**Background**

A rental firm supplies small gesture-controlled robots to schools and science events. It needs a wireless motion-capture glove for the right hand that reports the bend of all five digits and the attitude of the hand. Users are teenagers and young adults. Each glove changes hands many times a day, and users clench and pull without care.

**Goals**

- Tell at least 200 steps between open hand and fist, for each digit separately.
- Hold a digit back by no more than 2 N.
- Run 12 hours on one charge.
- Fit digits 17 to 22 mm thick, wrists up to 160 mm round and palms up to 190 mm round, in one size.
- Survive 40 N from any one digit at either end of its travel, and 40 N from all five together in a clenched fist.
- Let rental staff replace the parts that wear, at a bench with hand tools.

**Constraints**

- Volume: 1,500 a year.
- Factory cost: at most €80, with little money for tooling.
- Mass: at most 250 g.
- The part that rests on the hand stays within 100 x 80 mm, so that knuckles and wrist can bend.
- Nothing stands more than 65 mm above the back of the hand.
- Use: dry rooms, 5 to 35 °C.
- The robots listen on a Bluetooth 4.0 serial link.
- The firm's chargers take 7.4 V two-cell lithium packs with a latching two-pole plug of 2.5 mm pitch. The glove must use such a pack, and staff must reach its plug without tools.
- Programming is over micro USB.

The designer's answer:

**1. What the hand asks of the frame**

Three load cases matter, two of them from the 40 N.

- Clenched fist: five digits pull the front of the frame down with 5 x 40 = 200 N.
- One digit forced straight: it pushes its lever up until the lever's tail lands on the frame. With the digit 20.1 mm ahead of the pivot and the tail 8.5 mm behind it, the tail presses with 40 x 20.1 / 8.5 = 95 N, and the pivot is pulled up with 40 + 95 = 135 N.
- Normal use: only sensor drag, joint friction and the pull of light springs.

**2. Sensing the bend: a linkage to a potentiometer**

Bend-sensitive strips in a sewn glove are lighter. They need several glove sizes, though, and every change of user flexes them. An open frame on the back of the hand, with an adjustable loop per digit, covers the whole range of hands.

The simplest linkage puts a potentiometer on each lever's own pivot. A hand turns that lever through 48°. On a 280° track with a 10-bit converter this gives 48 / 280 x 1,024 = 176 steps, short of 200. So the lever is a bell crank. Its 14.5 mm upper arm drives a pushrod to a 10.5 mm arm on the potentiometer, which turns about 68° for the same stroke: 249 steps. All five potentiometers then stand on one circuit board, and no wire crosses a joint. An inertial sensor on the same board, not in the model yet, is to give the attitude of the hand.

**3. Stacking the layers**

The board is about 77 x 58 mm and the pack 52 x 30 mm. The board lies across the hand to serve all digits. A pack beside it on the hand would make 77 + 30 = 107 mm of width or 58 + 30 = 88 mm of length, over the 100 and 80 allowed. The pack therefore goes under the board. From the hand up:

- hand plate, 4 mm
- battery bay, 12 mm
- deck, 5 mm
- spacers, 3 mm
- board, 1.6 mm

The knob screws end 56 mm above the hand plate's underside. The pack and its tape take 11 mm of the bay and leave 1 mm for swelling.

**4. Plates that need no mould**

A moulded housing would look tidier, but two large moulds spread over 1,500 gloves a year work against the cost aim. Laser-cut acrylic needs no tool, nor does the milled polycarbonate of the hand plate. Aluminium of the same thickness weighs 2.3 times as much; the plates, rib and brackets, about 70 g in plastic, would gain some 90 g and break the mass limit. Thinner aluminium would leave bare metal 1.6 mm below the soldered pins, on a glove that gets hard knocks.

The fist sets the deck's thickness. I estimate a peak of 40 MPa at 5 mm, against about 70 at which acrylic breaks. At 4 mm, bending would raise it to 40 x (5/4)² = 63 MPa, which is too close.

A 53 mm rib stands between the plates as the bay's front wall. At full bend the digits pull on average 63 mm ahead of the middle of the rear standoffs, against the rib's 42, so it passes up to 200 x 63 / 42 = 300 N straight to the back of the hand.

**5. The chain of one digit**

- **Bell crank**, 3 mm acrylic. One shape serves all five digits. The drop link hangs 22 mm ahead of the pivot. The crank stops on the deck at 24° nose up and 36° nose down, outside the hand's own -16° to 32°, so normal use doesn't touch the stops.
- **Pivot.** A brass sleeve is heat-set in a 5 mm bracket, and the crank turns on it with 0.08 mm of play on diameter. The pivot screw clamps a washer on the sleeve's end, metal on metal, so tightening it can't pinch the crank.
- **Pushrod**, with a ball link at each end, 33.2 to 34.2 mm between balls. It is set on its stud so that rod and arm stay 3 mm short of dead centre at full bend. Without that gap the arm could flip over.
- **Drop link and saddle.** The link swings on a ball at each end, 33 mm apart, so it follows a digit sideways. Two bare M1.6 screws flank each ball and limit the swing. A light spring takes up play and folds the link away off the hand.
- **Knob**, moulded in ABS. It lifts the arm until the pushrod runs within 5° of level, and its 18 splines let it be set near the middle of the track.

**6. Effort at the finger**

There is no motor; the digit drives the chain. The potentiometer drags with up to 12 mN m and turns at most about 1.6 times as fast as the crank over a hand's stroke. At the digit, 20 mm out, that is 12 x 1.6 / 20 = 1 N, before joint friction and the spring's pull.

**7. Holding the bracket down**

The crank runs beside its bracket, 4 mm from the foot screw's axis, so the 135 N also tips the bracket. It bears on its far edge, 3 mm from the screw: 135 x (4 + 3) / 3 = 315 N on the M2.5 screw. A steel nut in a pocket takes this, since threads in acrylic would not last through repairs. The nut sits toward the crank, which lengthens the lever to the far edge.

**8. Power and leads**

The glove draws about 60 mA, or 50 + 15 = 65 with both regulators at their full figure. Twelve hours need 720 to 780 mAh, so I take an 800 mAh pack: 12 to 13 hours when new. Its leads lie in a loose loop beside it, and the plug pulls out behind the deck for charging. USB doesn't charge the pack.

**9. Straps**

A 20 mm wrist strap returns through a buckle and closes on its own pile, round wrists up to 180 mm. A 10 mm palm strap closes round 210 mm. The finger loops set to digits of 15 to 25 mm.

**Making**

- Hand plate: polycarbonate sheet, milled to its outline, counterbored and drilled on a router.
- Deck, rib, brackets, cranks, saddles, arms: laser-cut acrylic, their round holes drilled in jigs. Slots for tabs are wider than the sheet, because sheet thickness varies.
- Pivot sleeves: turned brass, knurled and tapped.
- Bracket nuts: sawn from round-edged steel bar and tapped.
- Stud plates: stamped steel, tapped and nickel-plated; nine per glove justify a die.
- Knobs: injection-moulded, with draft toward both mould halves.
- Springs: coiled stainless wire.
- Straps and loops: cut hot. The wrist strap's buckle and hook tab are sewn on.
- Board: two layers, all parts on top.
- Bought: potentiometers, ball links, radio module, pack, its tape, plug, terminal, buckle, standoffs, screws.

**Assembly and service**

1. Screw the standoffs to the hand plate, stand the rib in it, stick the pack down and thread the straps.
2. Fit the board's screws and spacers to the deck, then screw the deck to the standoffs.
3. Add the board, with knobs already pressed on.
4. For each digit, thumb first: screw down the bracket, slide on the crank with its hanger, drive the pivot screw, then fit arm and pushrod.
5. Clamp the leads and calibrate with an open hand and a fist.

The hand plate's four screws open from the hand's side, so the pack can be reached without disturbing the linkages. With the plug parted, the pack comes away on the plate. The tape's tab points to the wrist and is pulled flat along the plate; a new pack goes on a new strip.

**Check against the brief**

- 200 steps: met in converter counts, about 250; play and noise to be tested.
- Drag under 2 N: 1 N calculated; to be tested with joint friction and springs.
- 12 hours: not shown. 12 to 13 calculated, with little left for ageing; current draw to be tested, and a larger pack or a lower draw found before release.
- Fit: met for digits (15 to 25 mm against 17 to 22), wrist (180 against 160) and palm (210 against 190).
- 40 N, one digit or a fist: to be tested. I estimate 40 MPa in the plates and about 50 in the bracket, against 70, or about 60 where the polycarbonate hand plate yields. This holds for short overloads; acrylic crazes under a lasting 15 to 20 MPa, so bracket screws are tightened to only 0.12 N m.
- Bench repair: met for the linkages, finger loops and palm strap. Missed for the potentiometers, which are soldered to the board. The board is therefore supplied as a spare, with potentiometers and knobs on it: two nuts, two terminal screws and five knob screws free it, but one worn potentiometer then costs a whole board. The firm has yet to say whether it takes that; if not, the potentiometers must plug in. To be tested for the pack, which is held by stretch-release tape, and for the wrist strap: a spare with its tab sewn on is 2.5 mm thick and must pull through 3 mm slots. Prising a glued lithium pack loose can pierce it and start a fire; the tape lets go when staff draw it out by its tab.
- Cost: not costed. Laser-cut acrylic, one crank for all digits and bought ball links serve it; the milled hand plate doesn't. A priced parts list must be held against the €80.
- Mass: about 200 g estimated; to be weighed.
- Area on the hand: met, 88 mm of 100 across the strap's folds and 69 of 80 long.
- Height: met, 58 mm of 65 with the wrist strap's 2 mm under the plate.
- Bluetooth, pack and plug: met, with a 4.0 serial module and a 7.4 V two-cell pack on a latching two-pole 2.5 mm plug that pulls out by hand.
- Micro USB and attitude: not shown; socket, controller and inertial sensor must still be placed on the board.
- Dry rooms, 5 to 35 °C: to be tested.

Two weak spots remain. All five digits forced straight at 40 N each would overload the hand plate. Acrylic would splinter there against the skin, so this plate is polycarbonate, which bends before it breaks; its outline is milled, not laser-cut, which costs more. The circuit board is bare, which keeps cost and height down but leaves it open to spills and knocks. Both stay open: the plate needs more thickness and the board a cover, unless the firm, still to be asked, rules these cases out.

design.py (build123d, millimetres) builds the pieces and their assembly, and ends with product, the parts list, where each made piece names the folder of its shop programs. Its other words: bodies: what moves as one, the first standing still; joins: how the copies of a body hold; joints: a tree, each at 0 in the pose drawn; stops: copies that meet at the end of a range; loops: pins that close a linkage; springs: their two ends; cables: drawn only; order: each copy with the way it comes from, and how far; show: about six seconds of the product at work; stands: false if it is held, hung or bolted down; mounted: what a wall, door or bench holds; in_place: wound, tied or threaded where it sits; yearly: how many are made in a year; spec: the ratings, loads, sizes and flows of such a product; drives: what moves each axis. Part 1 of 2:

FILE: design.py
"""Wireless hand motion-capture glove: five linkages turn the bending of the digits into the turning of five potentiometers."""
import math
from collections import namedtuple

from build123d import *


# x runs toward the little finger, y toward the fingertips; the origin in plan is the middle of the board's rear edge.

# ---- The stack
PLATE_T, DECK_T, BRACKET_T = 4, 5, 5
LEVER_T = 3  # bell cranks and saddles
BAY_H = 12  # battery bay
SPACER_H = 3  # tapped, so that the board's screws stand as studs in the deck
BOARD_T = 1.6
HAND_Z = 39  # underside of the hand plate; the loops hang below it
BAY_Z = HAND_Z + PLATE_T
DECK_Z = BAY_Z + BAY_H
DECK_TOP = DECK_Z + DECK_T
BOARD_Z = DECK_TOP + SPACER_H
BOARD_TOP = BOARD_Z + BOARD_T
M2_CLEAR, M25_CLEAR, M25_WASHER_T = 2.2, 2.7, 0.5
M2_NUT_AF, LOCK_NUT_HEX, LOCK_NUT_H = 4, 1.9, 2.8
WAFER_D, WAFER_H, WAFER_L = 4, 0.8, 8  # the hand plate's M2 screws
RECESS_D, RECESS_H = 4.5, 1  # their flat heads lie below the face that rests on the hand

# Outlines: x, y and the corner's radius
DECK_OUTLINE = [(-37.5, 1, 8), (31.5, 1, 4), (37.5, 6.5, 4), (39.8, 42, 0), (42.6, 74.1, 3), (17.7, 76.7, 1.5), (17.9, 83.5, 1), (15.5, 85.7, 1),
                (-2, 86.3, 1.5), (-2.1, 89.3, 1), (-4.8, 92.3, 1), (-18.3, 91.6, 1), (-21.2, 88.6, 1), (-21, 85.1, 1.5), (-43.6, 82.7, 3),
                (-40.7, 51.6, 3), (-44.5, 47.4, 0.5), (-50.5, 47.4, 1), (-62.2, 39.5, 2), (-50.8, 22.2, 2), (-47.5, 22.2, 2), (-42, 25.6, 1), (-38.7, 25.8, 2.2)]
WINDOW_AT, WINDOW_W, WINDOW_R = (7.5, 61), 4, 1.2  # behind the ring finger's bracket
HAND_OUTLINE = [(-41.2, 2, 2.5), (-31.5, 2, 2.5), (-29, 8, 3), (24, 8, 3), (28.5, 2.8, 2), (41, 2.8, 3), (37.6, 37, 0), (40, 61.5, 4), (27, 61.5, 4), (15, 67.5, 6),
                (-24, 71, 8), (-34, 63, 6), (-34, 41, 6), (-43.5, 30.5, 2)]
STANDOFFS = [(-32.5, 33.5), (31, 7.5), (-26.6, 64.5), (34.8, 56.2)]
# The rib is the front wall of the battery bay: it takes the fingers' pull from the deck straight to the back of the hand
RIB_AT, RIB_SKEW, RIB_L, RIB_T = (3, 62.5), -7.5, 53, 3
RIB_TABS, RIB_TAB_L, RIB_TAB_H = (-15, 9), 5, 3  # along the rib; they end short of the face that rests on the hand
BOARD_FIXINGS = [(-32.9, 27.5), (33.8, 20)]
USB_EDGE, USB_ALONG = [(37.5, 6, 2), (39.6, 30, 0)], 4.4  # the micro USB B socket stands square to this edge, so far from its rear corner
BOARD_OUTLINE = [(-36.9, 0.5, 8), (31.5, 0.5, 4), *USB_EDGE, (39.6, 40, 1), (8, 58, 0.5), (-14.4, 58, 0.5), (-36.9, 44.7, 0.5)]

# ---- The digits: potentiometer, crank pivot, splay, the side on which the crank stands beside its bracket,
# and the pushrod's length, set on its stud so that rod and arm stay 3 short of dead centre at full bend.
Digit = namedtuple("Digit", "name pot pivot splay side rod bend swing lean saddle_swing saddle_lean")
DIGITS = [Digit("thumb", (-26.3, 13.8), (-50.5, 35.3), 34, -1, 33.2, 10, 16, 13, 6, 0),
          Digit("index", (-23, 42.8), (-35.8, 73.5), 6, 1, 34.2, 27, 9, 0, 0, 1),
          Digit("middle", (-3.7, 50.8), (-15, 81.7), 3, 1, 33.8, 34, 6, 3, -4, 0),
          Digit("ring", (16, 44), (6.4, 76), -2, 1, 34.2, 2, 15, 2, 3, 0),
          Digit("little", (34, 33.8), (27.2, 65.7), -6, 1, 33.4, 18, 12, 2, 0, 0)]
THUMB, FINGERS = DIGITS[0], DIGITS[1:]
STRETCHED, BENT = -24, 36  # the crank's stops on the deck
OPEN, FIST = -16, 32  # a hand's own stroke lies between them

# Bracket, about the pivot
PIVOT_H = 11  # above the deck
BRACKET_L, BRACKET_CROWN, BRACKET_SIDE = 20, 5, 5  # length, height over the pivot, upright part of its ends
TAB_L, TAB_AT, TAB_PLAY, TAB_LEAD = 3, 5.5, 0.2, 0.6
TAB_SLOT_R, TAB_RUN_OUT = 1.4, 0.9  # a tab's slot runs out past each end of it, for corners that don't notch the sheet
TAB_SLOT_OVER = 0.5  # it is so much wider than the tab's sheet, whose thickness varies, because its round corners close in on the tab's edges
# The foot's nut is a length of round-edged flat bar in a pocket of that shape, which keeps it from turning.
# It lies flush with the face toward the crank, against the tilt that the crank's stops give the bracket
FOOT_NUT_L, FOOT_NUT_H, FOOT_NUT_W, FOOT_NUT_AT = 9, 2.5, 4, 4.3  # along the bracket, high, across it, above the deck
FOOT_THREAD, FOOT_PITCH = 2.5, 0.45  # tightened to 0.12 N m
PIVOT_THREAD, PIVOT_PITCH, PIVOT_CLEAR, PIVOT_SCREW_L, PIVOT_LEAD = 3, 0.5, 3.2, 10, 0.3

# Bell crank: x toward its nose, y toward its top corner
NOSE_ARM, TOP_ARM = 22, 14.5
NOSE_R, TOP_R, BROW_R = 7, 3, 85
NOSE_SPREAD = 0.7  # the nose's two arcs stand apart, for the walls round the limit screws
TAIL_BACK, TAIL_SOLE, TAIL_R = 8.5, 2, 0.8
HEEL, KEEL, THROAT_X = (-6.8, -8), (0.8, -7), 10.5
CRANK_BORE = 5
CRANK_SLOT_W, CRANK_SLOT = 2.9, (5.7, 8)
LIMIT_X, LIMIT_Y = 5.3, 2  # the two bare screws that flank a drop link, from its ball
LIMIT_THREAD, LIMIT_PITCH, LIMIT_CLEAR = 1.6, 0.35, 1.7  # they are tight in the stud plate, and their tips stand in plain holes of crank or saddle
NOSE_SKEW = 10  # the nose's pair is turned forward, so that a digit's pull doesn't bring the link up against the front one

# Pivot sleeve: it is tapped through, and the pivot screw only clamps the washer on its end
SLEEVE_D, END_PLAY = 4.92, 0.4
SEAT_D = 4.6  # in the bracket
SHANK_D, SHANK_L = SEAT_D + 0.02, BRACKET_T - 0.2  # before the knurl is raised on it
COLLAR_D, COLLAR_T, SLEEVE_CHAMFER = 7, 0.5, 0.3
SLEEVE_L, PIVOT_WASHER_T = COLLAR_T + LEVER_T + END_PLAY, 1

# M2 ball links
BALL_D, BALL_L = 4.8, 5
HANG_IN, HANG_OUT = 3.2, 2.6
EYE_T, SHANK_AF, NECK_AT = 2.5, 4.2, 8
ROD_EYE, LINK_EYE = (4, 10, 3.3), (3.5, 3, 3)  # radius of a socket's eye, radius of its hollow flanks, width of its neck
ROD_CONE, LINK_CONE = 4.5, 7.7  # where a socket's flat eye begins to swell into its shank
LINK_L, SHORT_SOCKET_L = 33, 11.5  # between balls; the sockets of the thumb's drop link
TAPPED_L, SHORT_TAPPED_L = 8, 4.4
STUD_L, THUMB_STUD_L = 14, 18
LINK_SWING, LINK_LEAN = 45, 15  # each way, until the neck meets a limit screw or the face beside it
CRANK_IN = BALL_L / 2  # faces of the crank, from the plane of the pushrod
CRANK_OUT = CRANK_IN + LEVER_T
CRANK_MID = CRANK_IN + LEVER_T / 2
BRACKET_FACE = CRANK_IN - COLLAR_T
BRACKET_MID, SLEEVE_END = BRACKET_FACE - BRACKET_T / 2, BRACKET_FACE + SLEEVE_L
FOOT_SCREW_AT = BRACKET_FACE - FOOT_NUT_W / 2
LEVER_OUT = HANG_IN + LEVER_T  # outer face of crank or saddle, from the plane of the drop link

# Stud plate, saddle, loop and spring
STUD_PLATE_T, STUD_PLATE_HUB, STUD_PLATE_EAR, STUD_PLATE_BELLY = 1, 2.8, 1.9, 40
SADDLE_W, SADDLE_TOP, SADDLE_END, SADDLE_R = 16, 7, 14, 6
LOOP_SLOT_AT, LOOP_SLOT = 9.5, (11.2, 2.9)
LOOP_W, LOOP_D, TAPE_T = 10, 18, 1
SPRING_D, SPRING_WIRE, SPRING_COILS = 2.6, 0.3, 60
SPRING_HOOK, THUMB_SPRING_HOOK = 2.9, 3.5  # the eyes are drawn out, so that the coil clears the screw's head and nut; the thumb's spring leans toward its nut
SPRING_L, THUMB_SPRING_L = 31.1, 33.3  # as fitted, over the eyes round both screws; the balls' swing takes them from 25 to 43
LIMIT_NUT_H, SPRING_EYE = 1.3, 0.7  # a spring hooks on between its screw's head and the nut that locks this screw
SPRING_SCREW_L = 12
THUMB_POST_L = 7  # the thumb's nose has no stud plate: a nut on each face of the crank clamps its two screws

# Potentiometer: 9 mm upright, with a split 6 mm shaft of 18 splines, so that the knob is clocked to the middle of the track
POT_H, POT_SHAFT_TOP = 6.5, 20
SHAFT_D, SPLINES, SPLINE_H, SPLINE_L, SPLIT_W = 6, 18, 0.3, 7, 1
SPLINE_R, SPLINE_RUN_OUT = 0.4, 0.4  # the crests are round, and so are the knob's grooves, which would else notch its pressed hub
SQUEEZE, KNOB_GRIP = 0.2, 0.04  # the knob closes the split by so much; the shaft is drawn as fitted
POT_PINS = [(-7, y) for y in (-2.5, 0, 2.5)]
POT_LUGS = [(0, y) for y in (-4.4, 4.4)]  # pins and lugs to the pattern of Bourns PTV09A and Alps RK09K
POT_PIN_HOLE, POT_LUG_HOLE = 1, 2.2

# Knob and crank arm
KNOB_LIFT, KNOB_H = 7, 16.5
SKIRT_D, SKIRT_H, KNOB_FOOT_D, KNOB_TOP_D = 15, 4.5, 12.2, 9.4
KNOB_WALL, KNOB_WEB, CORE_DRAFT = 1.5, 2, 0.55
FLUTES, FLUTE_D = 20, 1.1
SPIGOT_D, SPIGOT_AF, SPIGOT_H, SPIGOT_PLAY, SPIGOT_LEAD, PILOT_D = 5.4, 4.4, 4.6, 0.3, 0.5, 1.8  # keys the arm, which its screw clamps on the knob
ARM_T, ARM_L, ARM_HUB_R, ARM_TIP_R = 5, 10.5, 6, 3.2
KNOB_Z = BOARD_TOP + KNOB_LIFT
ARM_Z = KNOB_Z + KNOB_H
ARM_TOP = ARM_Z + ARM_T
DRAFT = 1

# Straps, folded in under the hand plate; let out, they close round a wrist of 180 and a palm of 210.
# A path lists the circles that the tape runs round: x, z, radius (left turns positive).
WRIST_W, WRIST_T, WRIST_AT, WRIST_SKEW = 20, 1.5, 21.8, 6
WRIST_SLOTS, STRAP_SLOT_W, SLOT_PLAY = (-37.3, 31.2), 3, 1.4  # the slots have round ends
WRIST_FOLDS = (-42.1, 37.8)  # over the plate's edges
BUCKLE_X, BUCKLE_Z, BUCKLE_HALF, BUCKLE_BAR = -16, -6.2, 4.5, 3
FOLD_R, FOLD_Z = 2.3, PLATE_T - 1
WRIST_RUN = BUCKLE_Z - FOLD_R
WRIST_LAP = WRIST_RUN + WRIST_T + 0.04
WRIST_END = (-30, WRIST_RUN - 2 * FOLD_R)
WRIST_PATH = [(-35, WRIST_LAP, 0), (BUCKLE_X - 12.5, WRIST_LAP + 4, 4), (BUCKLE_X - BUCKLE_HALF, BUCKLE_Z, -FOLD_R), (-38.3, WRIST_RUN + 6, -6),
              (WRIST_FOLDS[0], FOLD_Z, -FOLD_R), (WRIST_SLOTS[0] - FOLD_R, FOLD_Z, -FOLD_R), (WRIST_SLOTS[0] + FOLD_R, 1.1, FOLD_R),
              (WRIST_SLOTS[1] - FOLD_R, 1.1, FOLD_R), (WRIST_SLOTS[1] + FOLD_R, FOLD_Z, -FOLD_R), (WRIST_FOLDS[1], FOLD_Z, -FOLD_R),
              (35.4, WRIST_LAP + 5, -5), (BUCKLE_X + 12.5, WRIST_LAP + 4, -4), (BUCKLE_X + BUCKLE_HALF, BUCKLE_Z, FOLD_R),
              (34, WRIST_RUN - FOLD_R, -FOLD_R), (*WRIST_END, 0)]
# The wrist strap is loop tape, its pile outward. A hook tab is sewn on the pile at its free end, which is drawn folded away:
# with the strap let out, that end comes back from the buckle and the hooks lie on the pile of the run that goes in.
HOOK_TAB, HOOK_TAB_R = (45, WRIST_W), 2
PALM_W, PALM_AT, PALM_HALF, PALM_RUN, PALM_FOLD = 10, 52, 25, -6, 1.6
PALM_LAP = PALM_RUN - TAPE_T - 0.04
PALM_PATH = [(-21, PALM_RUN + 2 * PALM_FOLD, 0), (20, PALM_RUN + PALM_FOLD, -PALM_FOLD), (3.5 - PALM_HALF, PALM_RUN + 3.5, -3.5),
             (PALM_FOLD - PALM_HALF, PLATE_T - 0.8, -PALM_FOLD), (PALM_HALF - PALM_FOLD, PLATE_T - 0.8, -PALM_FOLD), (PALM_HALF - 4, PALM_LAP + 4, -4),
             (-18, PALM_LAP - PALM_FOLD, PALM_FOLD), (18, PALM_LAP - 3 * PALM_FOLD, -PALM_FOLD), (-8, PALM_LAP - 4 * PALM_FOLD, 0)]
# A finger loop's first turn lies round the digit, under the saddle's edge; its second runs through the slot and closes on the first by hook and loop.
# It can be set to digits of 15 to 25.
LOOP_R, LOOP_LAP, LOOP_FOLD, LOOP_TAIL = (LOOP_D + TAPE_T) / 2, TAPE_T + 0.04, 2.6, (-1.7, -13.5)
LOOP_AT = SADDLE_END + LOOP_D / 2 + LOOP_LAP  # below the saddle's ball
LOOP_PATH = [(-8.8, 3.9, 0), (0, 0, -LOOP_R), (-0.6, LOOP_LAP / 2, -LOOP_R - LOOP_LAP / 2), (0, LOOP_AT - LOOP_SLOT_AT - LOOP_SLOT[1], -LOOP_FOLD),
             (0, 0, -LOOP_R - LOOP_LAP), (*LOOP_TAIL, 0)]

# Battery and its plug
BATTERY, BATTERY_AT = (52, 30, 10.5), (-3, 31)
STRIP, STRIP_AT, STRIP_T = (20, 35), (-13, 26.5), 0.5  # stretch-release tape under the pack, which leaves it 1 to swell
STRIP_TAB = 9  # the strip's rear end is a bare pull tab; it stands out behind the pack, beside the plug
PLUG_AT = (7.5, 11.6)

# On the board
RADIO, RADIO_AT = (27, 13, 0.8), (-4.1, 32.4)
RADIO_PINS, RADIO_PITCH, RADIO_ROW_X = 13, 1.5, -2.7  # castellations of one side
BUTTON, BUTTON_KEY = (6, 3.5, 1.8), (3, 1.4, 0.7)
BUTTONS = {"PAIR": (-10.7, 20.3), "MODE": (-10.7, 14), "RESET": (-21.5, 4.7)}
SWITCH_AT, SWITCH_HOLES = (5.5, 4.3), [(-4.1, 1.5), (-2, 0.8), (0, 0.8), (2, 0.8), (4.1, 1.5)]  # along x, diameter
TERMINAL_AT, TERMINAL_PITCH, TERMINAL_HOLE, WIRE_H = (-11.2, 4.5), 5, 1.3, 3
ISP_AT, ISP_PITCH, ISP_HOLE = (27.4, 20.7), 2.54, 1
SPARE_HOLE_AT, SPARE_HOLE_D = (-3, 4.6), 3

# The battery's leads
WIRE_D, RED, BLACK = 1.8, "#d8202a plastic", "black plastic"
PLUS_X, MINUS_X, WIRE_Z = TERMINAL_AT[0] - TERMINAL_PITCH / 2, TERMINAL_AT[0] + TERMINAL_PITCH / 2, BOARD_TOP + WIRE_H
POLES = (BAY_Z + 4.95, BAY_Z + 2.45)
PLUG_BACK, SOCKET_BACK, BATTERY_END = PLUG_AT[0] - 9, PLUG_AT[0] + 12, BATTERY_AT[0] + BATTERY[0] / 2
BOW_R, BOW_Y, BOW_SHIFT = 7, 3, 6  # the bow round the rear edge: radius, centre, shift toward the thumb
# The pack's leads lie in a loose loop beside it; drawn out, they let the connector hang 25 behind the deck, where it is parted to charge the pack.
SLACK_R, SLACK_FRONT, PACK_OUTLET, SLACK_RISE = 5.5, 44, 26, 4.6  # bends, y of the front bend's centre and of the outlet, rise over itself

UP = (Align.CENTER, Align.CENTER, Align.MIN)
DOWN = (Align.CENTER, Align.CENTER, Align.MAX)
FLIP = Rot(180, 0, 0)


# ---------------------------------------------------------------- geometry
def polar(radius, angle, centre=(0, 0)):
    return centre[0] + radius * math.cos(math.radians(angle)), centre[1] + radius * math.sin(math.radians(angle))


def bearing(a, b):
    return math.degrees(math.atan2(b[1] - a[1], b[0] - a[0]))


def crossing(a, ra, b, rb):
    """The point ra from a and rb from b, left of the line from a to b."""
    d = math.dist(a, b)
    return polar(ra, bearing(a, b) + math.degrees(math.acos((ra * ra + d * d - rb * rb) / (2 * ra * d))), a)


def on_crank(ahead, above, bend):
    """A point beside the pivot, in the coordinates of a crank that is bent so far."""
    return polar(math.hypot(ahead, above), bearing((0, 0), (ahead, above)) + bend)


def rounded_outline(corners):
    with BuildSketch(mode=Mode.PRIVATE) as outline:
        Polygon(*[c[:2] for c in corners], align=None)
        for x, y, radius in corners:
            if radius:
                fillet(outline.vertices().sort_by_distance((x, y, 0))[0], radius)
    return outline.sketch


def wrapped(circles):
    """A line that runs round circles (x, y, radius; left turns positive): its straights, and the bend after each as (radius, degrees)."""
    straights, headings = [], []
    for (*a, ra), (*b, rb) in zip(circles, circles[1:]):
        heading = bearing(a, b) - math.degrees(math.asin((rb - ra) / math.dist(a, b)))
        straights.append((polar(ra, heading - 90, a), polar(rb, heading - 90, b)))
        headings.append(heading)
    return straights, [(abs(c[2]), math.copysign((math.copysign(1, c[2]) * (b - a)) % 360, c[2])) for c, a, b in zip(circles[1:], headings, headings[1:])]


def tape(circles, thickness, width):
    """A tape along a wrapped line in the XZ plane, its width about y = 0."""
    straights, bends = wrapped(circles)
    with BuildPart() as part:
        with BuildSketch(Plane.XZ):
            with BuildLine():
                ends = []
                for side in (thickness / 2, -thickness / 2):
                    edge = [[polar(side, bearing(*s) + 90, p) for p in s] for s in straights]
                    for a, b in edge:
                        Line(a, b)
                    for (*centre, radius), (_, turn), before, after in zip(circles[1:], bends, edge, edge[1:]):
                        ThreePointArc(before[1], polar(abs(radius - side), bearing(centre, before[1]) + turn / 2, centre), after[0])
                    ends.append((edge[0][0], edge[-1][1]))
                for a, b in zip(*ends):
                    Line(a, b)
            make_face()
        extrude(amount=width / 2, both=True)
    return part.part


# ---------------------------------------------------------------- where the linkages stand
def pivot_frame(d):
    """At the pivot, in the plane of the pushrod: x forward, y up, z across toward the little finger."""
    return Plane((*d.pivot, DECK_TOP + PIVOT_H), x_dir=(*polar(1, d.splay + 90), 0), z_dir=(*polar(1, d.splay), 0)).location


def crank_frame(d, bend=None):
    return pivot_frame(d) * Rot(0, 0, -(d.bend if bend is None else bend))


def nose_frame(d):
    return crank_frame(d) * Pos(NOSE_ARM, 0, d.side * (CRANK_IN - HANG_IN))


def posts_frame(d):
    """At the nose's ball, x along its two limit screws."""
    return nose_frame(d) * Rot(0, 0, NOSE_SKEW)


def top_frame(d, bend=None):
    return crank_frame(d, bend) * Pos(0, TOP_ARM)


def arm_angle(d, bend=None):
    """Where the pushrod sets the crank arm."""
    ball = top_frame(d, bend).position
    level = math.sqrt(d.rod ** 2 - (ARM_Z - BALL_L / 2 - ball.Z) ** 2)
    return bearing(d.pot, crossing(d.pot, ARM_L, (ball.X, ball.Y), level)) % 360


def knob_frame(d, z):
    return Pos(*d.pot, z) * Rot(0, 0, arm_angle(d))


def tip_frame(d, z):
    return knob_frame(d, z) * Pos(ARM_L, 0)


def facing(at, toward):
    """A socket on the ball at one frame, its shank toward the ball at another."""
    along, axis = (toward.position - at.position).normalized(), Plane(at).z_dir
    return Plane(at.position, x_dir=along, z_dir=axis - along * axis.dot(along)).location


def rod_frames(d):
    top, tip = top_frame(d), tip_frame(d, ARM_Z - BALL_L / 2)
    return facing(top, tip), facing(tip, top)


def link_frame(d):
    """At the upper ball, x down the drop link."""
    return nose_frame(d) * Rot(0, 0, -90 - d.swing) * Rot(0, -d.lean, 0)


def drop_frames(d):
    return link_frame(d), link_frame(d) * Pos(LINK_L, 0) * Rot(0, 0, 180)


def saddle_frame(d):
    """At the lower ball: x forward, y toward the crank."""
    return link_frame(d) * Pos(LINK_L, 0) * Rot(0, 0, -d.saddle_swing) * Rot(0, -d.saddle_lean, 0) * Rot(0, 0, 90)


def across(frame, z, way=1, x=0, y=0):
    """On a frame's axis, z out to one side and facing that way."""
    return frame * Pos(x, y, way * z) * Rot(0 if way > 0 else 180, 0, 0)


def midway(frame, length, link=LINK_L):
    """A stud of that length in the middle of a link."""
    return frame * Pos((link + length) / 2, 0) * Rot(0, 90, 0)


def deck_frame(d, aside=BRACKET_MID):
    """Under the pivot, so far toward the crank from the plane of the pushrod: y forward."""
    return Pos(*polar(d.side * aside, d.splay, d.pivot)) * Rot(0, 0, d.splay)


def foot_frame(d, z):
    """On the axis of the bracket's screw."""
    return deck_frame(d, FOOT_SCREW_AT) * Pos(0, 0, z)


PLATE_OUT = HANG_OUT + STUD_PLATE_T
SPRING_OUT = PLATE_OUT + LIMIT_NUT_H + SPRING_EYE / 2
SPRING_HEAD = LIMIT_NUT_H + SPRING_EYE


def nose_face(d):
    """The face that the nose's link screw bears on: the stud plate, or the outside of the thumb's crank."""
    return PLATE_OUT if d.side > 0 else LEVER_OUT


def spring_face(d):
    """The face that the nose's spring nut bears on; on the thumb it is a further nut, which keeps the spring off the crank."""
    return nose_face(d) + (LIMIT_NUT_H if d is THUMB else 0)


def spring_ends(d):
    return (across(posts_frame(d), SPRING_OUT - PLATE_OUT + spring_face(d), -1, -LIMIT_X, -LIMIT_Y).position,
            across(saddle_frame(d), SPRING_OUT, -1, LIMIT_X, LIMIT_Y).position)


WRIST_FRAME = Pos(0, WRIST_AT, HAND_Z) * Rot(0, 0, WRIST_SKEW)
PALM_FRAME = Pos(0, PALM_AT, HAND_Z)
RIB_FRAME = Pos(*RIB_AT) * Rot(0, 0, RIB_SKEW)


def loop_frame(d):
    return saddle_frame(d) * Plane((0, -LOOP_AT, HANG_IN + LEVER_T / 2), x_dir=(0, 0, 1), z_dir=(0, 1, 0)).location


def spring_length(d):
    return SPRING_L if d.side > 0 else THUMB_SPRING_L


def spring_frame(d):
    upper, lower = spring_ends(d)
    along = (lower - upper).normalized()
    return Plane((upper + lower - along * spring_length(d)) / 2, x_dir=Plane(saddle_frame(d)).z_dir.cross(along), z_dir=along).location


def limit_holes(way=-1):
    return [(x, way * LIMIT_Y) for x in (-LIMIT_X, LIMIT_X)]


def nose_holes():
    return [polar(math.hypot(*at), bearing((0, 0), at) + NOSE_SKEW, (NOSE_ARM, 0)) for at in limit_holes()]


def deck_holes():
    """Centres and diameters: standoffs, board fixings, brackets."""
    return [(at, M2_CLEAR) for at in STANDOFFS] + [(at, M25_CLEAR) for at in BOARD_FIXINGS + [tuple(foot_frame(d, 0).position)[:2] for d in DIGITS]]


def pot_holes(holes):
    return [(d.pot[0] + x, d.pot[1] + y) for d in DIGITS for x, y in holes]


def drill(points, diameter, depth):
    with Locations(*points):
        Cylinder(diameter / 2, depth, align=UP, mode=Mode.SUBTRACT)


# ---------------------------------------------------------------- pieces that are made
def hand_plate_blank():
    with BuildSketch(mode=Mode.PRIVATE) as blank:
        add(rounded_outline(HAND_OUTLINE))
        with Locations(Pos(0, WRIST_AT) * Rot(0, 0, WRIST_SKEW)), Locations(*[(x, 0) for x in WRIST_SLOTS]):
            SlotOverall(WRIST_W + SLOT_PLAY, STRAP_SLOT_W, 90, mode=Mode.SUBTRACT)
        with Locations((-PALM_HALF, PALM_AT), (PALM_HALF, PALM_AT)):
            SlotOverall(PALM_W + SLOT_PLAY, STRAP_SLOT_W, 90, mode=Mode.SUBTRACT)
        with Locations(RIB_FRAME), Locations(*[(x, 0) for x in RIB_TABS]):
            RectangleRounded(RIB_TAB_L + 2 * TAB_RUN_OUT, RIB_T + TAB_SLOT_OVER, TAB_SLOT_R, mode=Mode.SUBTRACT)
    return blank.sketch


def make_hand_plate():
    with BuildPart() as plate:
        extrude(hand_plate_blank(), amount=PLATE_T, dir=(0, 0, 1))
        drill(STANDOFFS, M2_CLEAR, PLATE_T)
        drill(STANDOFFS, RECESS_D, RECESS_H)
    return plate.part


def rib_blank():
    with BuildSketch(mode=Mode.PRIVATE) as blank:
        Rectangle(RIB_L, BAY_H, align=(Align.CENTER, Align.MIN))
        fillet(blank.vertices(), 1)
        with Locations(*[(x, 0) for x in RIB_TABS]):
            Rectangle(RIB_TAB_L, RIB_TAB_H, align=(Align.CENTER, Align.MAX))
        chamfer(blank.vertices().group_by(Axis.Y)[0], TAB_LEAD)
    return blank.sketch


def make_rib():
    with BuildPart() as rib:
        extrude(rib_blank(), amount=RIB_T, dir=(0, 0, 1))
    return rib.part


def deck_blank():
    with BuildSketch(mode=Mode.PRIVATE) as blank:
        add(rounded_outline(DECK_OUTLINE))
        with Locations(*[deck_frame(d) for d in DIGITS]), Locations((0, -TAB_AT), (0, TAB_AT)):
            RectangleRounded(BRACKET_T + TAB_SLOT_OVER, TAB_L + 2 * TAB_RUN_OUT, TAB_SLOT_R, mode=Mode.SUBTRACT)
        with Locations(WINDOW_AT):
            RectangleRounded(WINDOW_W, WINDOW_W, WINDOW_R, mode=Mode.SUBTRACT)
    return blank.sketch


def make_deck():
    with BuildPart() as deck:
        extrude(deck_blank(), amount=DECK_T, dir=(0, 0, 1))
        for at, diameter in deck_holes():
            drill([at], diameter, DECK_T)
    return deck.part


def bracket_blank():
    half, shoulder, pocket_h = BRACKET_L / 2, BRACKET_SIDE - PIVOT_H, FOOT_NUT_H + TAB_PLAY
    with BuildSketch(mode=Mode.PRIVATE) as blank:
        with Locations((0, -PIVOT_H)):
            Rectangle(BRACKET_L, PIVOT_H + BRACKET_CROWN, align=(Align.CENTER, Align.MIN))
        fillet(blank.vertices().group_by(Axis.Y)[-1], min(half - 0.5, BRACKET_CROWN - shoulder))
        with Locations((-TAB_AT, -PIVOT_H), (TAB_AT, -PIVOT_H)):
            Rectangle(TAB_L, DECK_T - TAB_PLAY, align=(Align.CENTER, Align.MAX))
        chamfer(blank.vertices().group_by(Axis.Y)[0], TAB_LEAD)
        with Locations((0, -PIVOT_H)):  # T-slot for the foot's screw and its nut
            Rectangle(M25_CLEAR, FOOT_NUT_AT + pocket_h / 2, align=(Align.CENTER, Align.MIN), mode=Mode.SUBTRACT)
        with Locations((0, FOOT_NUT_AT + pocket_h / 2 - PIVOT_H)):
            SlotOverall(FOOT_NUT_L + TAB_PLAY, pocket_h, mode=Mode.SUBTRACT)
    return blank.sketch


def make_bracket():
    with BuildPart() as bracket:
        extrude(bracket_blank(), amount=BRACKET_T, dir=(0, 0, 1))
        with Locations((0, 0, BRACKET_T)):
            CounterSinkHole(SEAT_D / 2, SEAT_D / 2 + PIVOT_LEAD, BRACKET_T, 90)
    return bracket.part


def make_bracket_nut():
    with BuildPart() as nut:
        with BuildSketch(Plane.YZ):
            with Locations((0, FOOT_NUT_H / 2)):
                SlotOverall(FOOT_NUT_L, FOOT_NUT_H)
        extrude(amount=FOOT_NUT_W / 2, both=True)
        drill([(0, 0)], FOOT_THREAD, FOOT_NUT_H)
    return nut.part


def bell_crank_blank():
    top, nose, jaw = (0, TOP_ARM), (NOSE_ARM + NOSE_SPREAD, 0), (NOSE_ARM - NOSE_SPREAD, 0)
    brow = crossing(nose, BROW_R - NOSE_R, top, BROW_R - TOP_R)
    brow_top, brow_nose = (polar(BROW_R, bearing(brow, c), brow) for c in (top, nose))
    tail = on_crank(-TAIL_BACK - TAIL_SOLE / 2, TAIL_R - PIVOT_H, STRETCHED)
    sole = on_crank(-TAIL_BACK + TAIL_SOLE / 2, -PIVOT_H, STRETCHED)  # lands on the deck when the digit is raised beyond straight
    (back, tail_top), (tail_foot, _) = wrapped([(*top, TOP_R), (*tail, TAIL_R), (*sole, 0)])[0]
    throat = on_crank(BRACKET_L / 2, -PIVOT_H, BENT)[1]  # lands on the deck's front edge at full bend
    chin = (jaw[0] - math.sqrt(NOSE_R ** 2 - throat ** 2), throat)
    with BuildSketch(mode=Mode.PRIVATE) as blank:
        with BuildLine():
            Line(back, tail_top)
            RadiusArc(tail_top, tail_foot, -TAIL_R)
            Polyline(tail_foot, sole, HEEL, KEEL, (THROAT_X, throat), chin)
            RadiusArc(chin, (jaw[0], -NOSE_R), -NOSE_R)
            Line((jaw[0], -NOSE_R), (nose[0], -NOSE_R))
            ThreePointArc((nose[0], -NOSE_R), polar(NOSE_R, 0, nose), brow_nose)
            RadiusArc(brow_nose, brow_top, -BROW_R)
            ThreePointArc(brow_top, (0, TOP_ARM + TOP_R), back)
        make_face()
        SlotCenterPoint((0, sum(CRANK_SLOT) / 2), (0, CRANK_SLOT[1]), CRANK_SLOT_W, mode=Mode.SUBTRACT)
    return blank.sketch


def make_bell_crank():
    with BuildPart() as crank:
        extrude(bell_crank_blank(), amount=LEVER_T, dir=(0, 0, 1))
        drill([(0, 0)], CRANK_BORE, LEVER_T)
        drill([(0, TOP_ARM), (NOSE_ARM, 0)], M2_CLEAR, LEVER_T)
        drill(nose_holes(), LIMIT_CLEAR, LEVER_T)
    return crank.part


def saddle_blank():
    with BuildSketch(mode=Mode.PRIVATE) as blank:
        with Locations((0, SADDLE_TOP)):
            Rectangle(SADDLE_W, SADDLE_TOP + SADDLE_END, align=(Align.CENTER, Align.MAX))
        fillet(blank.vertices().group_by(Axis.Y)[0], SADDLE_R)
        fillet(blank.vertices().group_by(Axis.Y)[-1], SADDLE_R + 1)
        with Locations((0, -LOOP_SLOT_AT)):
            RectangleRounded(*LOOP_SLOT, 0.6, mode=Mode.SUBTRACT)
    return blank.sketch


def make_saddle():
    with BuildPart() as saddle:
        extrude(saddle_blank(), amount=LEVER_T, dir=(0, 0, 1))
        drill([(0, 0)], M2_CLEAR, LEVER_T)
        drill(limit_holes(way=1), LIMIT_CLEAR, LEVER_T)
    return saddle.part


def crank_arm_blank():
    lean = math.degrees(math.acos((ARM_HUB_R - ARM_TIP_R) / ARM_L))
    hub, tip = ([polar(r, a, (x, 0)) for a in (lean, -lean)] for r, x in ((ARM_HUB_R, 0), (ARM_TIP_R, ARM_L)))
    with BuildSketch(mode=Mode.PRIVATE) as blank:
        with BuildLine():
            ThreePointArc(hub[0], (-ARM_HUB_R, 0), hub[1])
            Line(hub[1], tip[1])
            ThreePointArc(tip[1], (ARM_L + ARM_TIP_R, 0), tip[0])
            Line(tip[0], hub[0])
        make_face()
        add(double_d(SPIGOT_D + SPIGOT_PLAY, SPIGOT_AF + SPIGOT_PLAY), mode=Mode.SUBTRACT)
    return blank.sketch


def double_d(diameter, flats):
    with BuildSketch(mode=Mode.PRIVATE) as key:
        Circle(diameter / 2)
        Rectangle(diameter + 1, flats, mode=Mode.INTERSECT)
    return key.sketch


def make_crank_arm():
    with BuildPart() as arm:
        extrude(crank_arm_blank(), amount=ARM_T, dir=(0, 0, 1))
        drill([(ARM_L, 0)], M2_CLEAR, ARM_T)
    return arm.part


def knob_body():
    """The knob's outside, with the pilot hole for its screw."""
    slope = math.tan(math.radians(DRAFT))
    cone = math.degrees(math.atan((KNOB_FOOT_D - KNOB_TOP_D) / 2 / (KNOB_H - SKIRT_H)))
    with BuildPart() as body:
        with BuildSketch(Plane.XZ) as half:
            Polygon((0, 0), (SKIRT_D / 2, 0), (SKIRT_D / 2 - slope * SKIRT_H, SKIRT_H), (KNOB_FOOT_D / 2, SKIRT_H), (KNOB_TOP_D / 2, KNOB_H), (0, KNOB_H), align=None)
            fillet(half.vertices().sort_by_distance((SKIRT_D / 2, SKIRT_H, 0))[0], 0.9)
            fillet(half.vertices().sort_by_distance((KNOB_FOOT_D / 2, SKIRT_H, 0))[0], 0.4)
        revolve(axis=Axis.Z)
        foot = Pos(KNOB_FOOT_D / 2 + FLUTE_D / 10, 0, SKIRT_H) * Rot(0, -cone, 0)
        with Locations(*[Rot(0, 0, 360 * k / FLUTES) * foot * Pos(0, 0, 1) for k in range(2, FLUTES - 1)]):
            Cylinder(FLUTE_D / 2, KNOB_H, align=UP, mode=Mode.SUBTRACT)
        with BuildSketch(Plane.XY.offset(KNOB_H)):
            add(double_d(SPIGOT_D, SPIGOT_AF))
        extrude(amount=SPIGOT_H - SPIGOT_LEAD, taper=CORE_DRAFT)
        extrude(body.faces().sort_by(Axis.Z)[-1], amount=SPIGOT_LEAD, taper=45)
        with BuildSketch(Plane.XY.offset(KNOB_H + SPIGOT_H)):
            Circle(PILOT_D / 2)
        extrude(amount=-KNOB_WEB - SPIGOT_H, taper=CORE_DRAFT, mode=Mode.SUBTRACT)
    return body.part


def spline_section(diameter):
    """Straight flanks that run into round crests, the diameter taken over these."""
    centre, root = (diameter / 2 - SPLINE_R, 0), polar(diameter / 2 - SPLINE_H, 180 / SPLINES)
    flank = bearing(centre, root) - math.degrees(math.acos(SPLINE_R / math.dist(centre, root)))
    apex = centre[0] + SPLINE_R / math.cos(math.radians(flank))
    corners = ((apex, SPLINE_R), (diameter / 2 - SPLINE_H, 0))
    return rounded_outline([(*polar(reach, 180 * k / SPLINES), radius) for k, (reach, radius) in enumerate(corners * SPLINES)])


def splined(diameter, low):
    """The splined length from a height up, narrowing as the split shaft is squeezed."""
    with BuildPart(mode=Mode.PRIVATE) as splines:
        for z, across_crests in ((low, diameter), (low + SPLINE_L, diameter - SQUEEZE)):
            with BuildSketch(Plane.XY.offset(z)):
                add(spline_section(across_crests))
        loft(ruled=True)
    return splines.part


def knob_room():
    """The hollow of the skirt, and the splined bore, whose end the shaft seats on."""
    seat, bore = POT_SHAFT_TOP - KNOB_LIFT, SHAFT_D / 2 + 0.1
    mouth = seat - SPLINE_L
    with BuildPart() as room:
        with BuildSketch(Plane.XZ) as half:
            Polygon((0, 0), (SKIRT_D / 2 - KNOB_WALL, 0), (SKIRT_D / 2 - KNOB_WALL - 0.1, SKIRT_H - KNOB_WALL), (bore + 0.9, SKIRT_H - KNOB_WALL),
                    (bore + 0.8, mouth - 0.8), (bore, mouth), (0, mouth), align=None)
            fillet(half.vertices().filter_by_position(Axis.Y, 1, SKIRT_H), 0.6)
        revolve(axis=Axis.Z)
        add(splined(SHAFT_D - KNOB_GRIP, mouth))
        with Locations((0, 0, seat)):
            Cone(SHAFT_D / 3, SHAFT_D / 4, KNOB_H - KNOB_WEB - seat, align=UP)
    return room.part


def make_knob():
    with BuildPart() as knob:
        add(knob_body())
        add(knob_room(), mode=Mode.SUBTRACT)
    return knob.part


def make_pivot_sleeve():
    with BuildPart() as sleeve:
        Cylinder(COLLAR_D / 2, COLLAR_T, align=UP)
        Cylinder(SLEEVE_D / 2, SLEEVE_L, align=UP)
        Cylinder(SHANK_D / 2, SHANK_L, align=DOWN)
        rims = sleeve.edges().filter_by(GeomType.CIRCLE).sort_by(Axis.Z)
        chamfer([rims[0], rims[-1]], SLEEVE_CHAMFER)
        drill([(0, 0, -SHANK_L)], PIVOT_THREAD, SHANK_L + SLEEVE_L)
    return sleeve.part


def stud_plate_blank():
    left, right = limit_holes()
    belly = crossing(left, STUD_PLATE_BELLY - STUD_PLATE_EAR, right, STUD_PLATE_BELLY - STUD_PLATE_EAR)
    low = polar(STUD_PLATE_BELLY, bearing(belly, right), belly)
    flank = bearing((0, 0), right) + math.degrees(math.acos((STUD_PLATE_HUB - STUD_PLATE_EAR) / math.hypot(*right)))
    ear, hub = polar(STUD_PLATE_EAR, flank, right), polar(STUD_PLATE_HUB, flank)
    other = lambda p: (-p[0], p[1])
    with BuildSketch(mode=Mode.PRIVATE) as blank:
        with BuildLine():
            RadiusArc(other(low), low, -STUD_PLATE_BELLY)
            RadiusArc(low, ear, -STUD_PLATE_EAR)
            Line(ear, hub)
            RadiusArc(hub, other(hub), -STUD_PLATE_HUB)
            Line(other(hub), other(ear))
            RadiusArc(other(ear), other(low), -STUD_PLATE_EAR)
        make_face()
    return blank.sketch


def make_stud_plate():
    with BuildPart() as plate:
        extrude(stud_plate_blank(), amount=STUD_PLATE_T, dir=(0, 0, 1))
        drill([(0, 0)], M2_CLEAR, STUD_PLATE_T)
        drill(limit_holes(), LIMIT_THREAD, STUD_PLATE_T)
    return plate.part


def make_finger_spring():
    return ring(SPRING_D - 2 * SPRING_WIRE, SPRING_D, SPRING_L)


def make_thumb_spring():
    return ring(SPRING_D - 2 * SPRING_WIRE, SPRING_D, THUMB_SPRING_L)


def make_finger_loop():
    return tape(LOOP_PATH, TAPE_T, LOOP_W)


def make_wrist_strap():
    return tape(WRIST_PATH, WRIST_T, WRIST_W)


def hook_tab_blank():
    with BuildSketch(mode=Mode.PRIVATE) as blank:
        RectangleRounded(*HOOK_TAB, HOOK_TAB_R)
    return blank.sketch


def make_hook_tab():
    with BuildPart() as tab:
        extrude(hook_tab_blank(), amount=TAPE_T, dir=(0, 0, 1))
    return tab.part


def make_palm_strap():
    return tape(PALM_PATH, TAPE_T, PALM_W)


def make_main_board():
    with BuildPart() as board:
        extrude(rounded_outline(BOARD_OUTLINE), amount=BOARD_T, dir=(0, 0, 1))
        drill(BOARD_FIXINGS, M25_CLEAR, BOARD_T)
        drill([SPARE_HOLE_AT], SPARE_HOLE_D, BOARD_T)
        drill(pot_holes(POT_PINS), POT_PIN_HOLE, BOARD_T)
        drill(pot_holes(POT_LUGS), POT_LUG_HOLE, BOARD_T)
        for x, diameter in SWITCH_HOLES:
            drill([(SWITCH_AT[0] + x, SWITCH_AT[1])], diameter, BOARD_T)
        with Locations(TERMINAL_AT), GridLocations(TERMINAL_PITCH, 0, 2, 1):
            Cylinder(TERMINAL_HOLE / 2, BOARD_T, align=UP, mode=Mode.SUBTRACT)
        with Locations(ISP_AT), GridLocations(ISP_PITCH, ISP_PITCH, 2, 3):
            Cylinder(ISP_HOLE / 2, BOARD_T, align=UP, mode=Mode.SUBTRACT)
    return board.part


# ---------------------------------------------------------------- units that are bought
def make_pot_body():
    with BuildPart() as body:
        with Locations((-0.3, 0, 0.6)):
            Box(11, 9.8, POT_H - 0.6, align=UP)
        fillet(body.edges().filter_by(Axis.Z), 0.8)
        with Locations(*[(x, y, POT_H) for x, y in POT_LUGS]):  # the frame's sides end in the lugs
            Box(5, 1.6, POT_H, align=DOWN)
            Box(1.6, 0.5, POT_H + BOARD_T + 1.4, align=DOWN)
        with Locations(*[(x, y, 3.2) for x, y in POT_PINS]):
            Box(0.3, 0.8, 3.2 + BOARD_T + 1.4, align=DOWN)
            with Locations((0.7, 0)):
                Box(1.7, 1.4, 0.3, align=DOWN)
        with Locations((0, 0, POT_H)):
            Cylinder(SHAFT_D / 2 + 1.2, 2.5, align=UP)
        drill([(0, 0, 2)], SHAFT_D + 0.08, POT_SHAFT_TOP)
    return body.part


def make_pot_shaft():
    low = POT_SHAFT_TOP - SPLINE_L
    with BuildPart() as shaft:
        with Locations((0, 0, low)):
            Cylinder(SHAFT_D / 2, low - 2.04, align=DOWN)
        chamfer(shaft.edges().sort_by(Axis.Z)[-1], SPLINE_RUN_OUT)
        add(splined(SHAFT_D, low))
        with Locations((0, 0, low)):
            Box(SPLIT_W, SHAFT_D, SPLINE_L, align=UP, mode=Mode.SUBTRACT)
    return shaft.part


def link_ball(above, below):
    """A ball link's ball, with a collar at each end of its bore."""
    with BuildPart() as ball:
        Sphere(BALL_D / 2)
        Box(BALL_D, BALL_D, BALL_L - 1, mode=Mode.INTERSECT)
        with Locations((0, 0, -below)):
            Cylinder(1.45, above + below, align=UP)
        with Locations((0, 0, above - 0.2), (0, 0, 0.2 - below)):
            Cylinder(1.9, 0.4)
        drill([(0, 0, -below)], 2.06, above + below)
    return ball.part

def socket(length, hex_l, cone_at, tapped_l, eye):
    """A ball link's socket: the eye at the origin, the tapped shank along x."""
    eye_r, flank_r, neck_w = eye
    hollow = (math.sqrt((eye_r + flank_r) ** 2 - (neck_w / 2 + flank_r) ** 2), neck_w / 2 + flank_r)
    flank, neck, end = polar(eye_r, bearing((0, 0), hollow)), (hollow[0], neck_w / 2), (NECK_AT, neck_w / 2)
    below = lambda p: (p[0], -p[1])
    with BuildPart() as part:
        with BuildSketch():
            with BuildLine():
                ThreePointArc(flank, (-eye_r, 0), below(flank))
                RadiusArc(below(flank), below(neck), flank_r)
                Polyline(below(neck), below(end), end, neck)
                RadiusArc(neck, flank, flank_r)
            make_face()
        extrude(amount=EYE_T / 2, both=True)
        fillet(part.edges().filter_by(Plane.XY).filter_by(lambda e: e.center().X < NECK_AT - 0.05), 0.7)
        with Locations(Plane.YZ.offset(cone_at)):
            Cone(EYE_T / 2 - 0.1, SHANK_AF / 2 - 0.05, length - hex_l - cone_at, align=UP)
        with BuildSketch(Plane.YZ.offset(length - hex_l)):
            RegularPolygon(SHANK_AF / 2, 6, major_radius=False)
        extrude(amount=hex_l)
        chamfer(part.faces().sort_by(Axis.X)[-1].edges(), 0.25)
        Sphere(BALL_D / 2 + 0.03, mode=Mode.SUBTRACT)
        with Locations(Plane.YZ.offset(length)):
            Cylinder(1, tapped_l, align=DOWN, mode=Mode.SUBTRACT)
    return part.part


def make_rod_socket():
    return socket(LINK_L / 2, 5.5, ROD_CONE, TAPPED_L, ROD_EYE)


def make_link_socket():
    return socket(LINK_L / 2, 5.5, LINK_CONE, TAPPED_L, LINK_EYE)


def make_short_socket():
    return socket(SHORT_SOCKET_L, 3.2, LINK_CONE, SHORT_TAPPED_L, LINK_EYE)


def make_radio_module():
    length, width, thick = RADIO
    with BuildPart() as radio:
        Box(length, width, thick, align=UP)
        with Locations((RADIO_ROW_X, 0)), GridLocations(RADIO_PITCH, width, RADIO_PINS, 2):
            Cylinder(0.3, thick, align=UP, mode=Mode.SUBTRACT)
        with Locations((-11.8, 0)), GridLocations(0, ISP_PITCH, 1, 4):
            Cylinder(0.5, thick, align=UP, mode=Mode.SUBTRACT)
        with Locations((0, 0, thick)):
            with Locations(*[(-9.4, y) for y in (-4.3, -2.8, 1, 3.2)], *[(x, y) for x in (1.6, 4.6, 6.7) for y in (0, 1.3, 2.6)], (-1.2, 5), (-0.5, -4), (6.7, -2.5)):
                Box(1.1, 0.55, 0.45, align=UP)
            with Locations((11.2, 0)):  # meander antenna
                with GridLocations(0, 1.25, 1, 10):
                    Box(3.4, 0.5, 0.1, align=UP)
                with Locations(*[(1.45 * (-1) ** k, 1.25 * (k - 4)) for k in range(9)]):
                    Box(0.5, 1.25, 0.1, align=UP)
    return radio.part


def make_radio_chip():
    with BuildPart() as chip:
        Box(6, 6, 0.9, align=UP)
    return chip.part


def make_radio_crystal():
    with BuildPart() as crystal:
        Box(3.2, 2.5, 0.7, align=UP)
        fillet(crystal.edges().filter_by(Axis.Z), 0.3)
    return crystal.part


def make_push_button():
    with BuildPart() as button:
        Box(*BUTTON, align=UP)
        chamfer(button.edges().filter_by(Axis.Z), 0.3)
        Box(BUTTON[0] + 1.4, 0.7, 0.25, align=UP)  # legs
    return button.part


def make_button_key():
    with BuildPart() as key:
        Box(*BUTTON_KEY, align=UP)
        fillet(key.edges().filter_by(Axis.Z), 0.2)
    return key.part


def make_terminal_block():
    with BuildPart() as block:
        with BuildSketch(Plane.YZ):
            Polygon((-4, 0), (3.6, 0), (3.6, 7), (2.2, 10), (-2.4, 10), (-4, 6.5), align=None)
        extrude(amount=TERMINAL_PITCH, both=True)
        with GridLocations(TERMINAL_PITCH, 0, 2, 1):
            Cylinder(1.9, 10, align=UP, mode=Mode.SUBTRACT)
            with Locations((0, -2.5, WIRE_H)):
                Box(3, 3, 3.2, mode=Mode.SUBTRACT)
            drill([(0, 2.6, 7.5)], 0.7, 2.5)  # for a test probe
        with Locations((0, 0, 10)):
            Box(0.4, 4, 1, mode=Mode.SUBTRACT)
        for x, mode in ((-TERMINAL_PITCH, Mode.ADD), (TERMINAL_PITCH, Mode.SUBTRACT)):  # the dovetail that joins blocks in a row
            with BuildSketch():
                with Locations((x, 2.5)):
                    Polygon((0, -0.35), (0, 0.35), (-0.6, 0.6), (-0.6, -0.6), align=None)
            extrude(amount=6, mode=mode)
    return block.part


def make_terminal_clamp():
    with BuildPart() as clamp:
        Cylinder(1.88, 9, align=UP)
        Cylinder(0.5, BOARD_T + 1.4, align=DOWN)
        with Locations((0, -1, WIRE_H)):
            Box(2.2, 4, 2.2, mode=Mode.SUBTRACT)
        with Locations((0, 0, 9)), Locations(Rot(0, 0, 0), Rot(0, 0, 90)):
            Box(2.6, 0.6, 1.6, mode=Mode.SUBTRACT)
    return clamp.part


def make_battery():
    with BuildPart() as pack:
        Box(*BATTERY, align=UP)
        fillet(pack.edges().filter_by(Axis.X), 2)
    return pack.part


def make_battery_tape():
    with BuildPart() as strip:
        Box(*STRIP, STRIP_T, align=UP)
    return strip.part


def make_battery_socket():
    """JST SM 2.5, two poles: the receptacle, its mouth toward -x."""
    with BuildPart() as body:
        Box(12, 6, 7.4, align=(Align.MIN, Align.CENTER, Align.MIN))
        with Locations((0, 0, 3.7)):
            Box(12, 4.3, 5.7, mode=Mode.SUBTRACT)
        with Locations((3, -3.4, 3.7)):
            Box(1.5, 0.8, 2.5)
        with Locations((9.3, -3, 3.7), (9.3, 3, 3.7)):  # waist before the rear flange
            Box(3.4, 1.4, 7.4, mode=Mode.SUBTRACT)
        with Locations((8.6, 0, 0), (8.6, 0, 7.4)):  # a recess in the underside and in the top
            Box(4.4, 3.4, 1.6, mode=Mode.SUBTRACT)
    return body.part


def make_battery_plug():
    with BuildPart() as plug:
        with Locations((-1.5, 0, 3.7)):
            Box(15, 4.2, 5.6)
        with Locations((-8.6, 0, 3.7)):  # rear flange
            Box(0.8, 5.2, 5.6)
        with Locations((-2, -3.1, 3.7)):  # latch
            Box(2, 2.2, 3)
            with Locations((1.5, -1.25, 0)):
                Box(11, 1, 3.6)
    return plug.part


def make_buckle():
    with BuildPart() as buckle:
        with BuildLine() as path:
            half = (WRIST_W + SLOT_PLAY + BUCKLE_BAR) / 2
            FilletPolyline((-BUCKLE_HALF, -half), (BUCKLE_HALF, -half), (BUCKLE_HALF, half), (-BUCKLE_HALF, half), radius=2, close=True)
        with BuildSketch(Plane(path.wire() @ 0, z_dir=path.wire() % 0)):
            Circle(BUCKLE_BAR / 2)
        sweep(path=path.wire())
    return buckle.part


# ---------------------------------------------------------------- standard parts
PAN_HEADS = {1.6: (3.2, 1.3), 2: (4, 1.6), 2.2: (4.2, 1.8), 2.5: (5, 2.1), 3: (5.6, 2.4)}  # ISO 7045: diameter, height


def pan_screw(d, length):
    head, high = PAN_HEADS[d]
    with BuildPart() as screw:
        with BuildSketch(Plane.XZ):
            with BuildLine():
                Polyline((0.3 * head, high), (0, high), (0, -length), (0.38 * d, -length), (d / 2, 0.12 * d - length), (d / 2, 0), (head / 2, 0), (head / 2, 0.45 * high))
                RadiusArc((head / 2, 0.45 * high), (0.3 * head, high), -high)
            make_face()
        revolve(axis=Axis.Z)
        with Locations((0, 0, high)), Locations(Rot(0, 0, 45), Rot(0, 0, -45)):
            Box(0.55 * head, 0.13 * head, high, mode=Mode.SUBTRACT)
    return screw.part


def make_wafer_screw():
    with BuildPart() as screw:
        Cylinder(WAFER_D / 2, WAFER_H, align=UP)
        fillet(screw.edges().sort_by(Axis.Z)[-1], 0.3)
        Cylinder(1, WAFER_L, align=DOWN)
        chamfer(screw.edges().sort_by(Axis.Z)[0], 0.2)
        with Locations((0, 0, WAFER_H)), Locations(Rot(0, 0, 45), Rot(0, 0, -45)):
            Box(1.8, 0.45, 1.4, mode=Mode.SUBTRACT)
    return screw.part


def hex_nut(d, flats, high, collar=0):
    with BuildPart() as nut:
        with BuildSketch():
            RegularPolygon(flats / 2, 6, major_radius=False)
        extrude(amount=high)
        with BuildSketch(Plane.XZ):
            Polygon((0, 0), (flats / 2, 0), (0.6 * flats, 0.07 * flats), (0.6 * flats, high - 0.07 * flats), (flats / 2, high), (0, high), align=None)
        revolve(axis=Axis.Z, mode=Mode.INTERSECT)
        if collar:
            with Locations((0, 0, high)):
                Cone(0.475 * flats, 0.4 * flats, collar, align=UP)
        drill([(0, 0)], d, high + collar)
    return nut.part


def ring(bore, outside, thick):
    with BuildPart() as part:
        Cylinder(outside / 2, thick, align=UP)
        drill([(0, 0)], bore, thick)
    return part.part


def stud(length):
    with BuildPart() as part:
        Cylinder(1, length, align=DOWN)
    return part.part


def hex_spacer(d, flats, length):
    with BuildPart() as spacer:
        with BuildSketch():
            RegularPolygon(flats / 2, 6, major_radius=False)
        extrude(amount=length)
        drill([(0, 0)], d, length)
    return spacer.part


if __name__ == "__main__":
    bracket, bell_crank, saddle, crank_arm, knob = make_bracket(), make_bell_crank(), make_saddle(), make_crank_arm(), make_knob()
    sleeve, stud_plate, finger_spring, finger_loop = make_pivot_sleeve(), make_stud_plate(), make_finger_spring(), make_finger_loop()
    pot_body, pot_shaft, clamp, crystal = make_pot_body(), make_pot_shaft(), make_terminal_clamp(), make_radio_crystal()
    rod_ball, hang_ball = link_ball(BALL_L / 2, BALL_L / 2), link_ball(HANG_IN, HANG_OUT)
    rod_socket, link_socket, short_socket, link_stud = make_rod_socket(), make_link_socket(), make_short_socket(), stud(STUD_L)
    standoff, spacer = hex_spacer(2, M2_NUT_AF, BAY_H), hex_spacer(2.5, 5, SPACER_H)
    button, button_key = make_push_button(), make_button_key()
    plate_screw, deck_screw, bracket_screw = make_wafer_screw(), pan_screw(2, 10), pan_screw(FOOT_THREAD, 12)
    top_screw, link_screw = pan_screw(2, 12), pan_screw(2, 14)
    board_screw, pivot_screw, knob_screw = pan_screw(2.5, 16), pan_screw(PIVOT_THREAD, PIVOT_SCREW_L), pan_screw(2.2, 6.5)
    limit_screw, spring_screw = pan_screw(LIMIT_THREAD, 10), pan_screw(LIMIT_THREAD, SPRING_SCREW_L)
    bracket_nut, lock_nut = make_bracket_nut(), hex_nut(2, M2_NUT_AF, LOCK_NUT_HEX, LOCK_NUT_H - LOCK_NUT_HEX)
    board_nut, spring_nut = hex_nut(2.5, 5, 2), hex_nut(LIMIT_THREAD, 3.2, LIMIT_NUT_H)
    pivot_washer, m25_washer = ring(PIVOT_CLEAR, 10, PIVOT_WASHER_T), ring(M25_CLEAR, 6, M25_WASHER_T)
    radio, terminal, plug = Pos(*RADIO_AT, BOARD_TOP), Pos(*TERMINAL_AT, BOARD_TOP), Pos(*PLUG_AT, BAY_Z)

    assembly = Compound(children=[
        Pos(0, 0, HAND_Z) * make_hand_plate(),  # Hand plate-1
        Pos(0, 0, DECK_Z) * make_deck(),  # Deck-1
        RIB_FRAME * Pos(0, RIB_T / 2, BAY_Z) * Rot(90, 0, 0) * make_rib(),  # Rib-1
        *[Pos(*at, BAY_Z) * standoff for at in STANDOFFS],  # Standoff
        *[Pos(*at, HAND_Z + RECESS_H) * FLIP * plate_screw for at in STANDOFFS],  # Hand plate screw
        *[Pos(*at, DECK_TOP) * deck_screw for at in STANDOFFS],  # Deck screw
        WRIST_FRAME * make_wrist_strap(),  # Wrist strap-1
        WRIST_FRAME * Pos(WRIST_END[0] + HOOK_TAB[0] / 2, 0, WRIST_END[1] - WRIST_T / 2) * FLIP * make_hook_tab(),  # Hook tab-1
        WRIST_FRAME * Pos(BUCKLE_X, 0, BUCKLE_Z) * make_buckle(),  # Buckle-1
        PALM_FRAME * make_palm_strap(),  # Palm strap-1
        Pos(*STRIP_AT, BAY_Z) * make_battery_tape(),  # Battery tape-1
        Pos(*BATTERY_AT, BAY_Z + STRIP_T) * make_battery(),  # Battery-1
        plug * make_battery_socket(),  # Battery socket-1
        plug * make_battery_plug(),  # Battery plug-1

        Pos(0, 0, BOARD_Z) * make_main_board(),  # Main board-1
        *[Pos(*at, DECK_Z) * FLIP * board_screw for at in BOARD_FIXINGS],  # Board screw
        *[Pos(*at, DECK_TOP) * spacer for at in BOARD_FIXINGS],  # Board spacer
        *[Pos(*at, BOARD_TOP) * board_nut for at in BOARD_FIXINGS],  # Board nut
        radio * make_radio_module(),  # Radio module-1
        radio * Pos(-4.5, 0, RADIO[2]) * make_radio_chip(),  # Radio chip-1
        *[radio * Pos(*at, RADIO[2]) * crystal for at in ((2.7, -2.9), (2.2, 4.6))],  # Radio crystal
        *[Pos(*at, BOARD_TOP) * button for at in BUTTONS.values()],  # Push button
        *[Pos(*at, BOARD_TOP + BUTTON[2]) * button_key for at in BUTTONS.values()],  # Button key
        terminal * make_terminal_block(),  # Terminal block-1
        *[terminal * Pos(way * TERMINAL_PITCH / 2, 0) * clamp for way in (-1, 1)],  # Terminal clamp
        *[Pos(*d.pot, BOARD_TOP) * pot_body for d in DIGITS],  # Potentiometer

        *[pivot_frame(d) * Rot(0, 90 - 90 * d.side, 0) * Pos(0, 0, BRACKET_FACE - BRACKET_T) * bracket for d in DIGITS],  # Bracket
        *[foot_frame(d, DECK_Z) * FLIP * m25_washer for d in DIGITS],  # Bracket washer
        *[foot_frame(d, DECK_Z - M25_WASHER_T) * FLIP * bracket_screw for d in DIGITS],  # Bracket screw
        *[foot_frame(d, DECK_TOP + FOOT_NUT_AT) * bracket_nut for d in DIGITS],  # Bracket nut
        *[across(pivot_frame(d), BRACKET_FACE, d.side) * sleeve for d in DIGITS],  # Pivot sleeve
        *[across(pivot_frame(d), SLEEVE_END, d.side) * pivot_washer for d in DIGITS],  # Pivot washer
        *[across(pivot_frame(d), SLEEVE_END + PIVOT_WASHER_T, d.side) * pivot_screw for d in DIGITS],  # Pivot screw

        *[crank_frame(d) * Pos(0, 0, d.side * CRANK_MID - LEVER_T / 2) * bell_crank for d in DIGITS],  # Bell crank
        *[top_frame(d) * rod_ball for d in DIGITS],  # Rod ball
        *[across(top_frame(d), CRANK_OUT, d.side) * top_screw for d in DIGITS],  # Top screw
        *[across(top_frame(d), CRANK_IN, -d.side) * lock_nut for d in DIGITS],  # Lock nut
        *[rod_frames(d)[0] * rod_socket for d in DIGITS],  # Rod socket
        *[midway(rod_frames(d)[0], STUD_L, d.rod) * link_stud for d in DIGITS],  # Link stud
        *[rod_frames(d)[1] * rod_socket for d in DIGITS],  # Rod socket
        *[tip_frame(d, ARM_Z - BALL_L / 2) * rod_ball for d in DIGITS],  # Rod ball
        *[tip_frame(d, ARM_TOP) * link_screw for d in DIGITS],  # Arm screw
        *[tip_frame(d, ARM_Z - BALL_L) * FLIP * lock_nut for d in DIGITS],  # Lock nut
        *[knob_frame(d, ARM_Z) * crank_arm for d in DIGITS],  # Crank arm
        *[knob_frame(d, ARM_TOP) * m25_washer for d in DIGITS],  # Knob washer
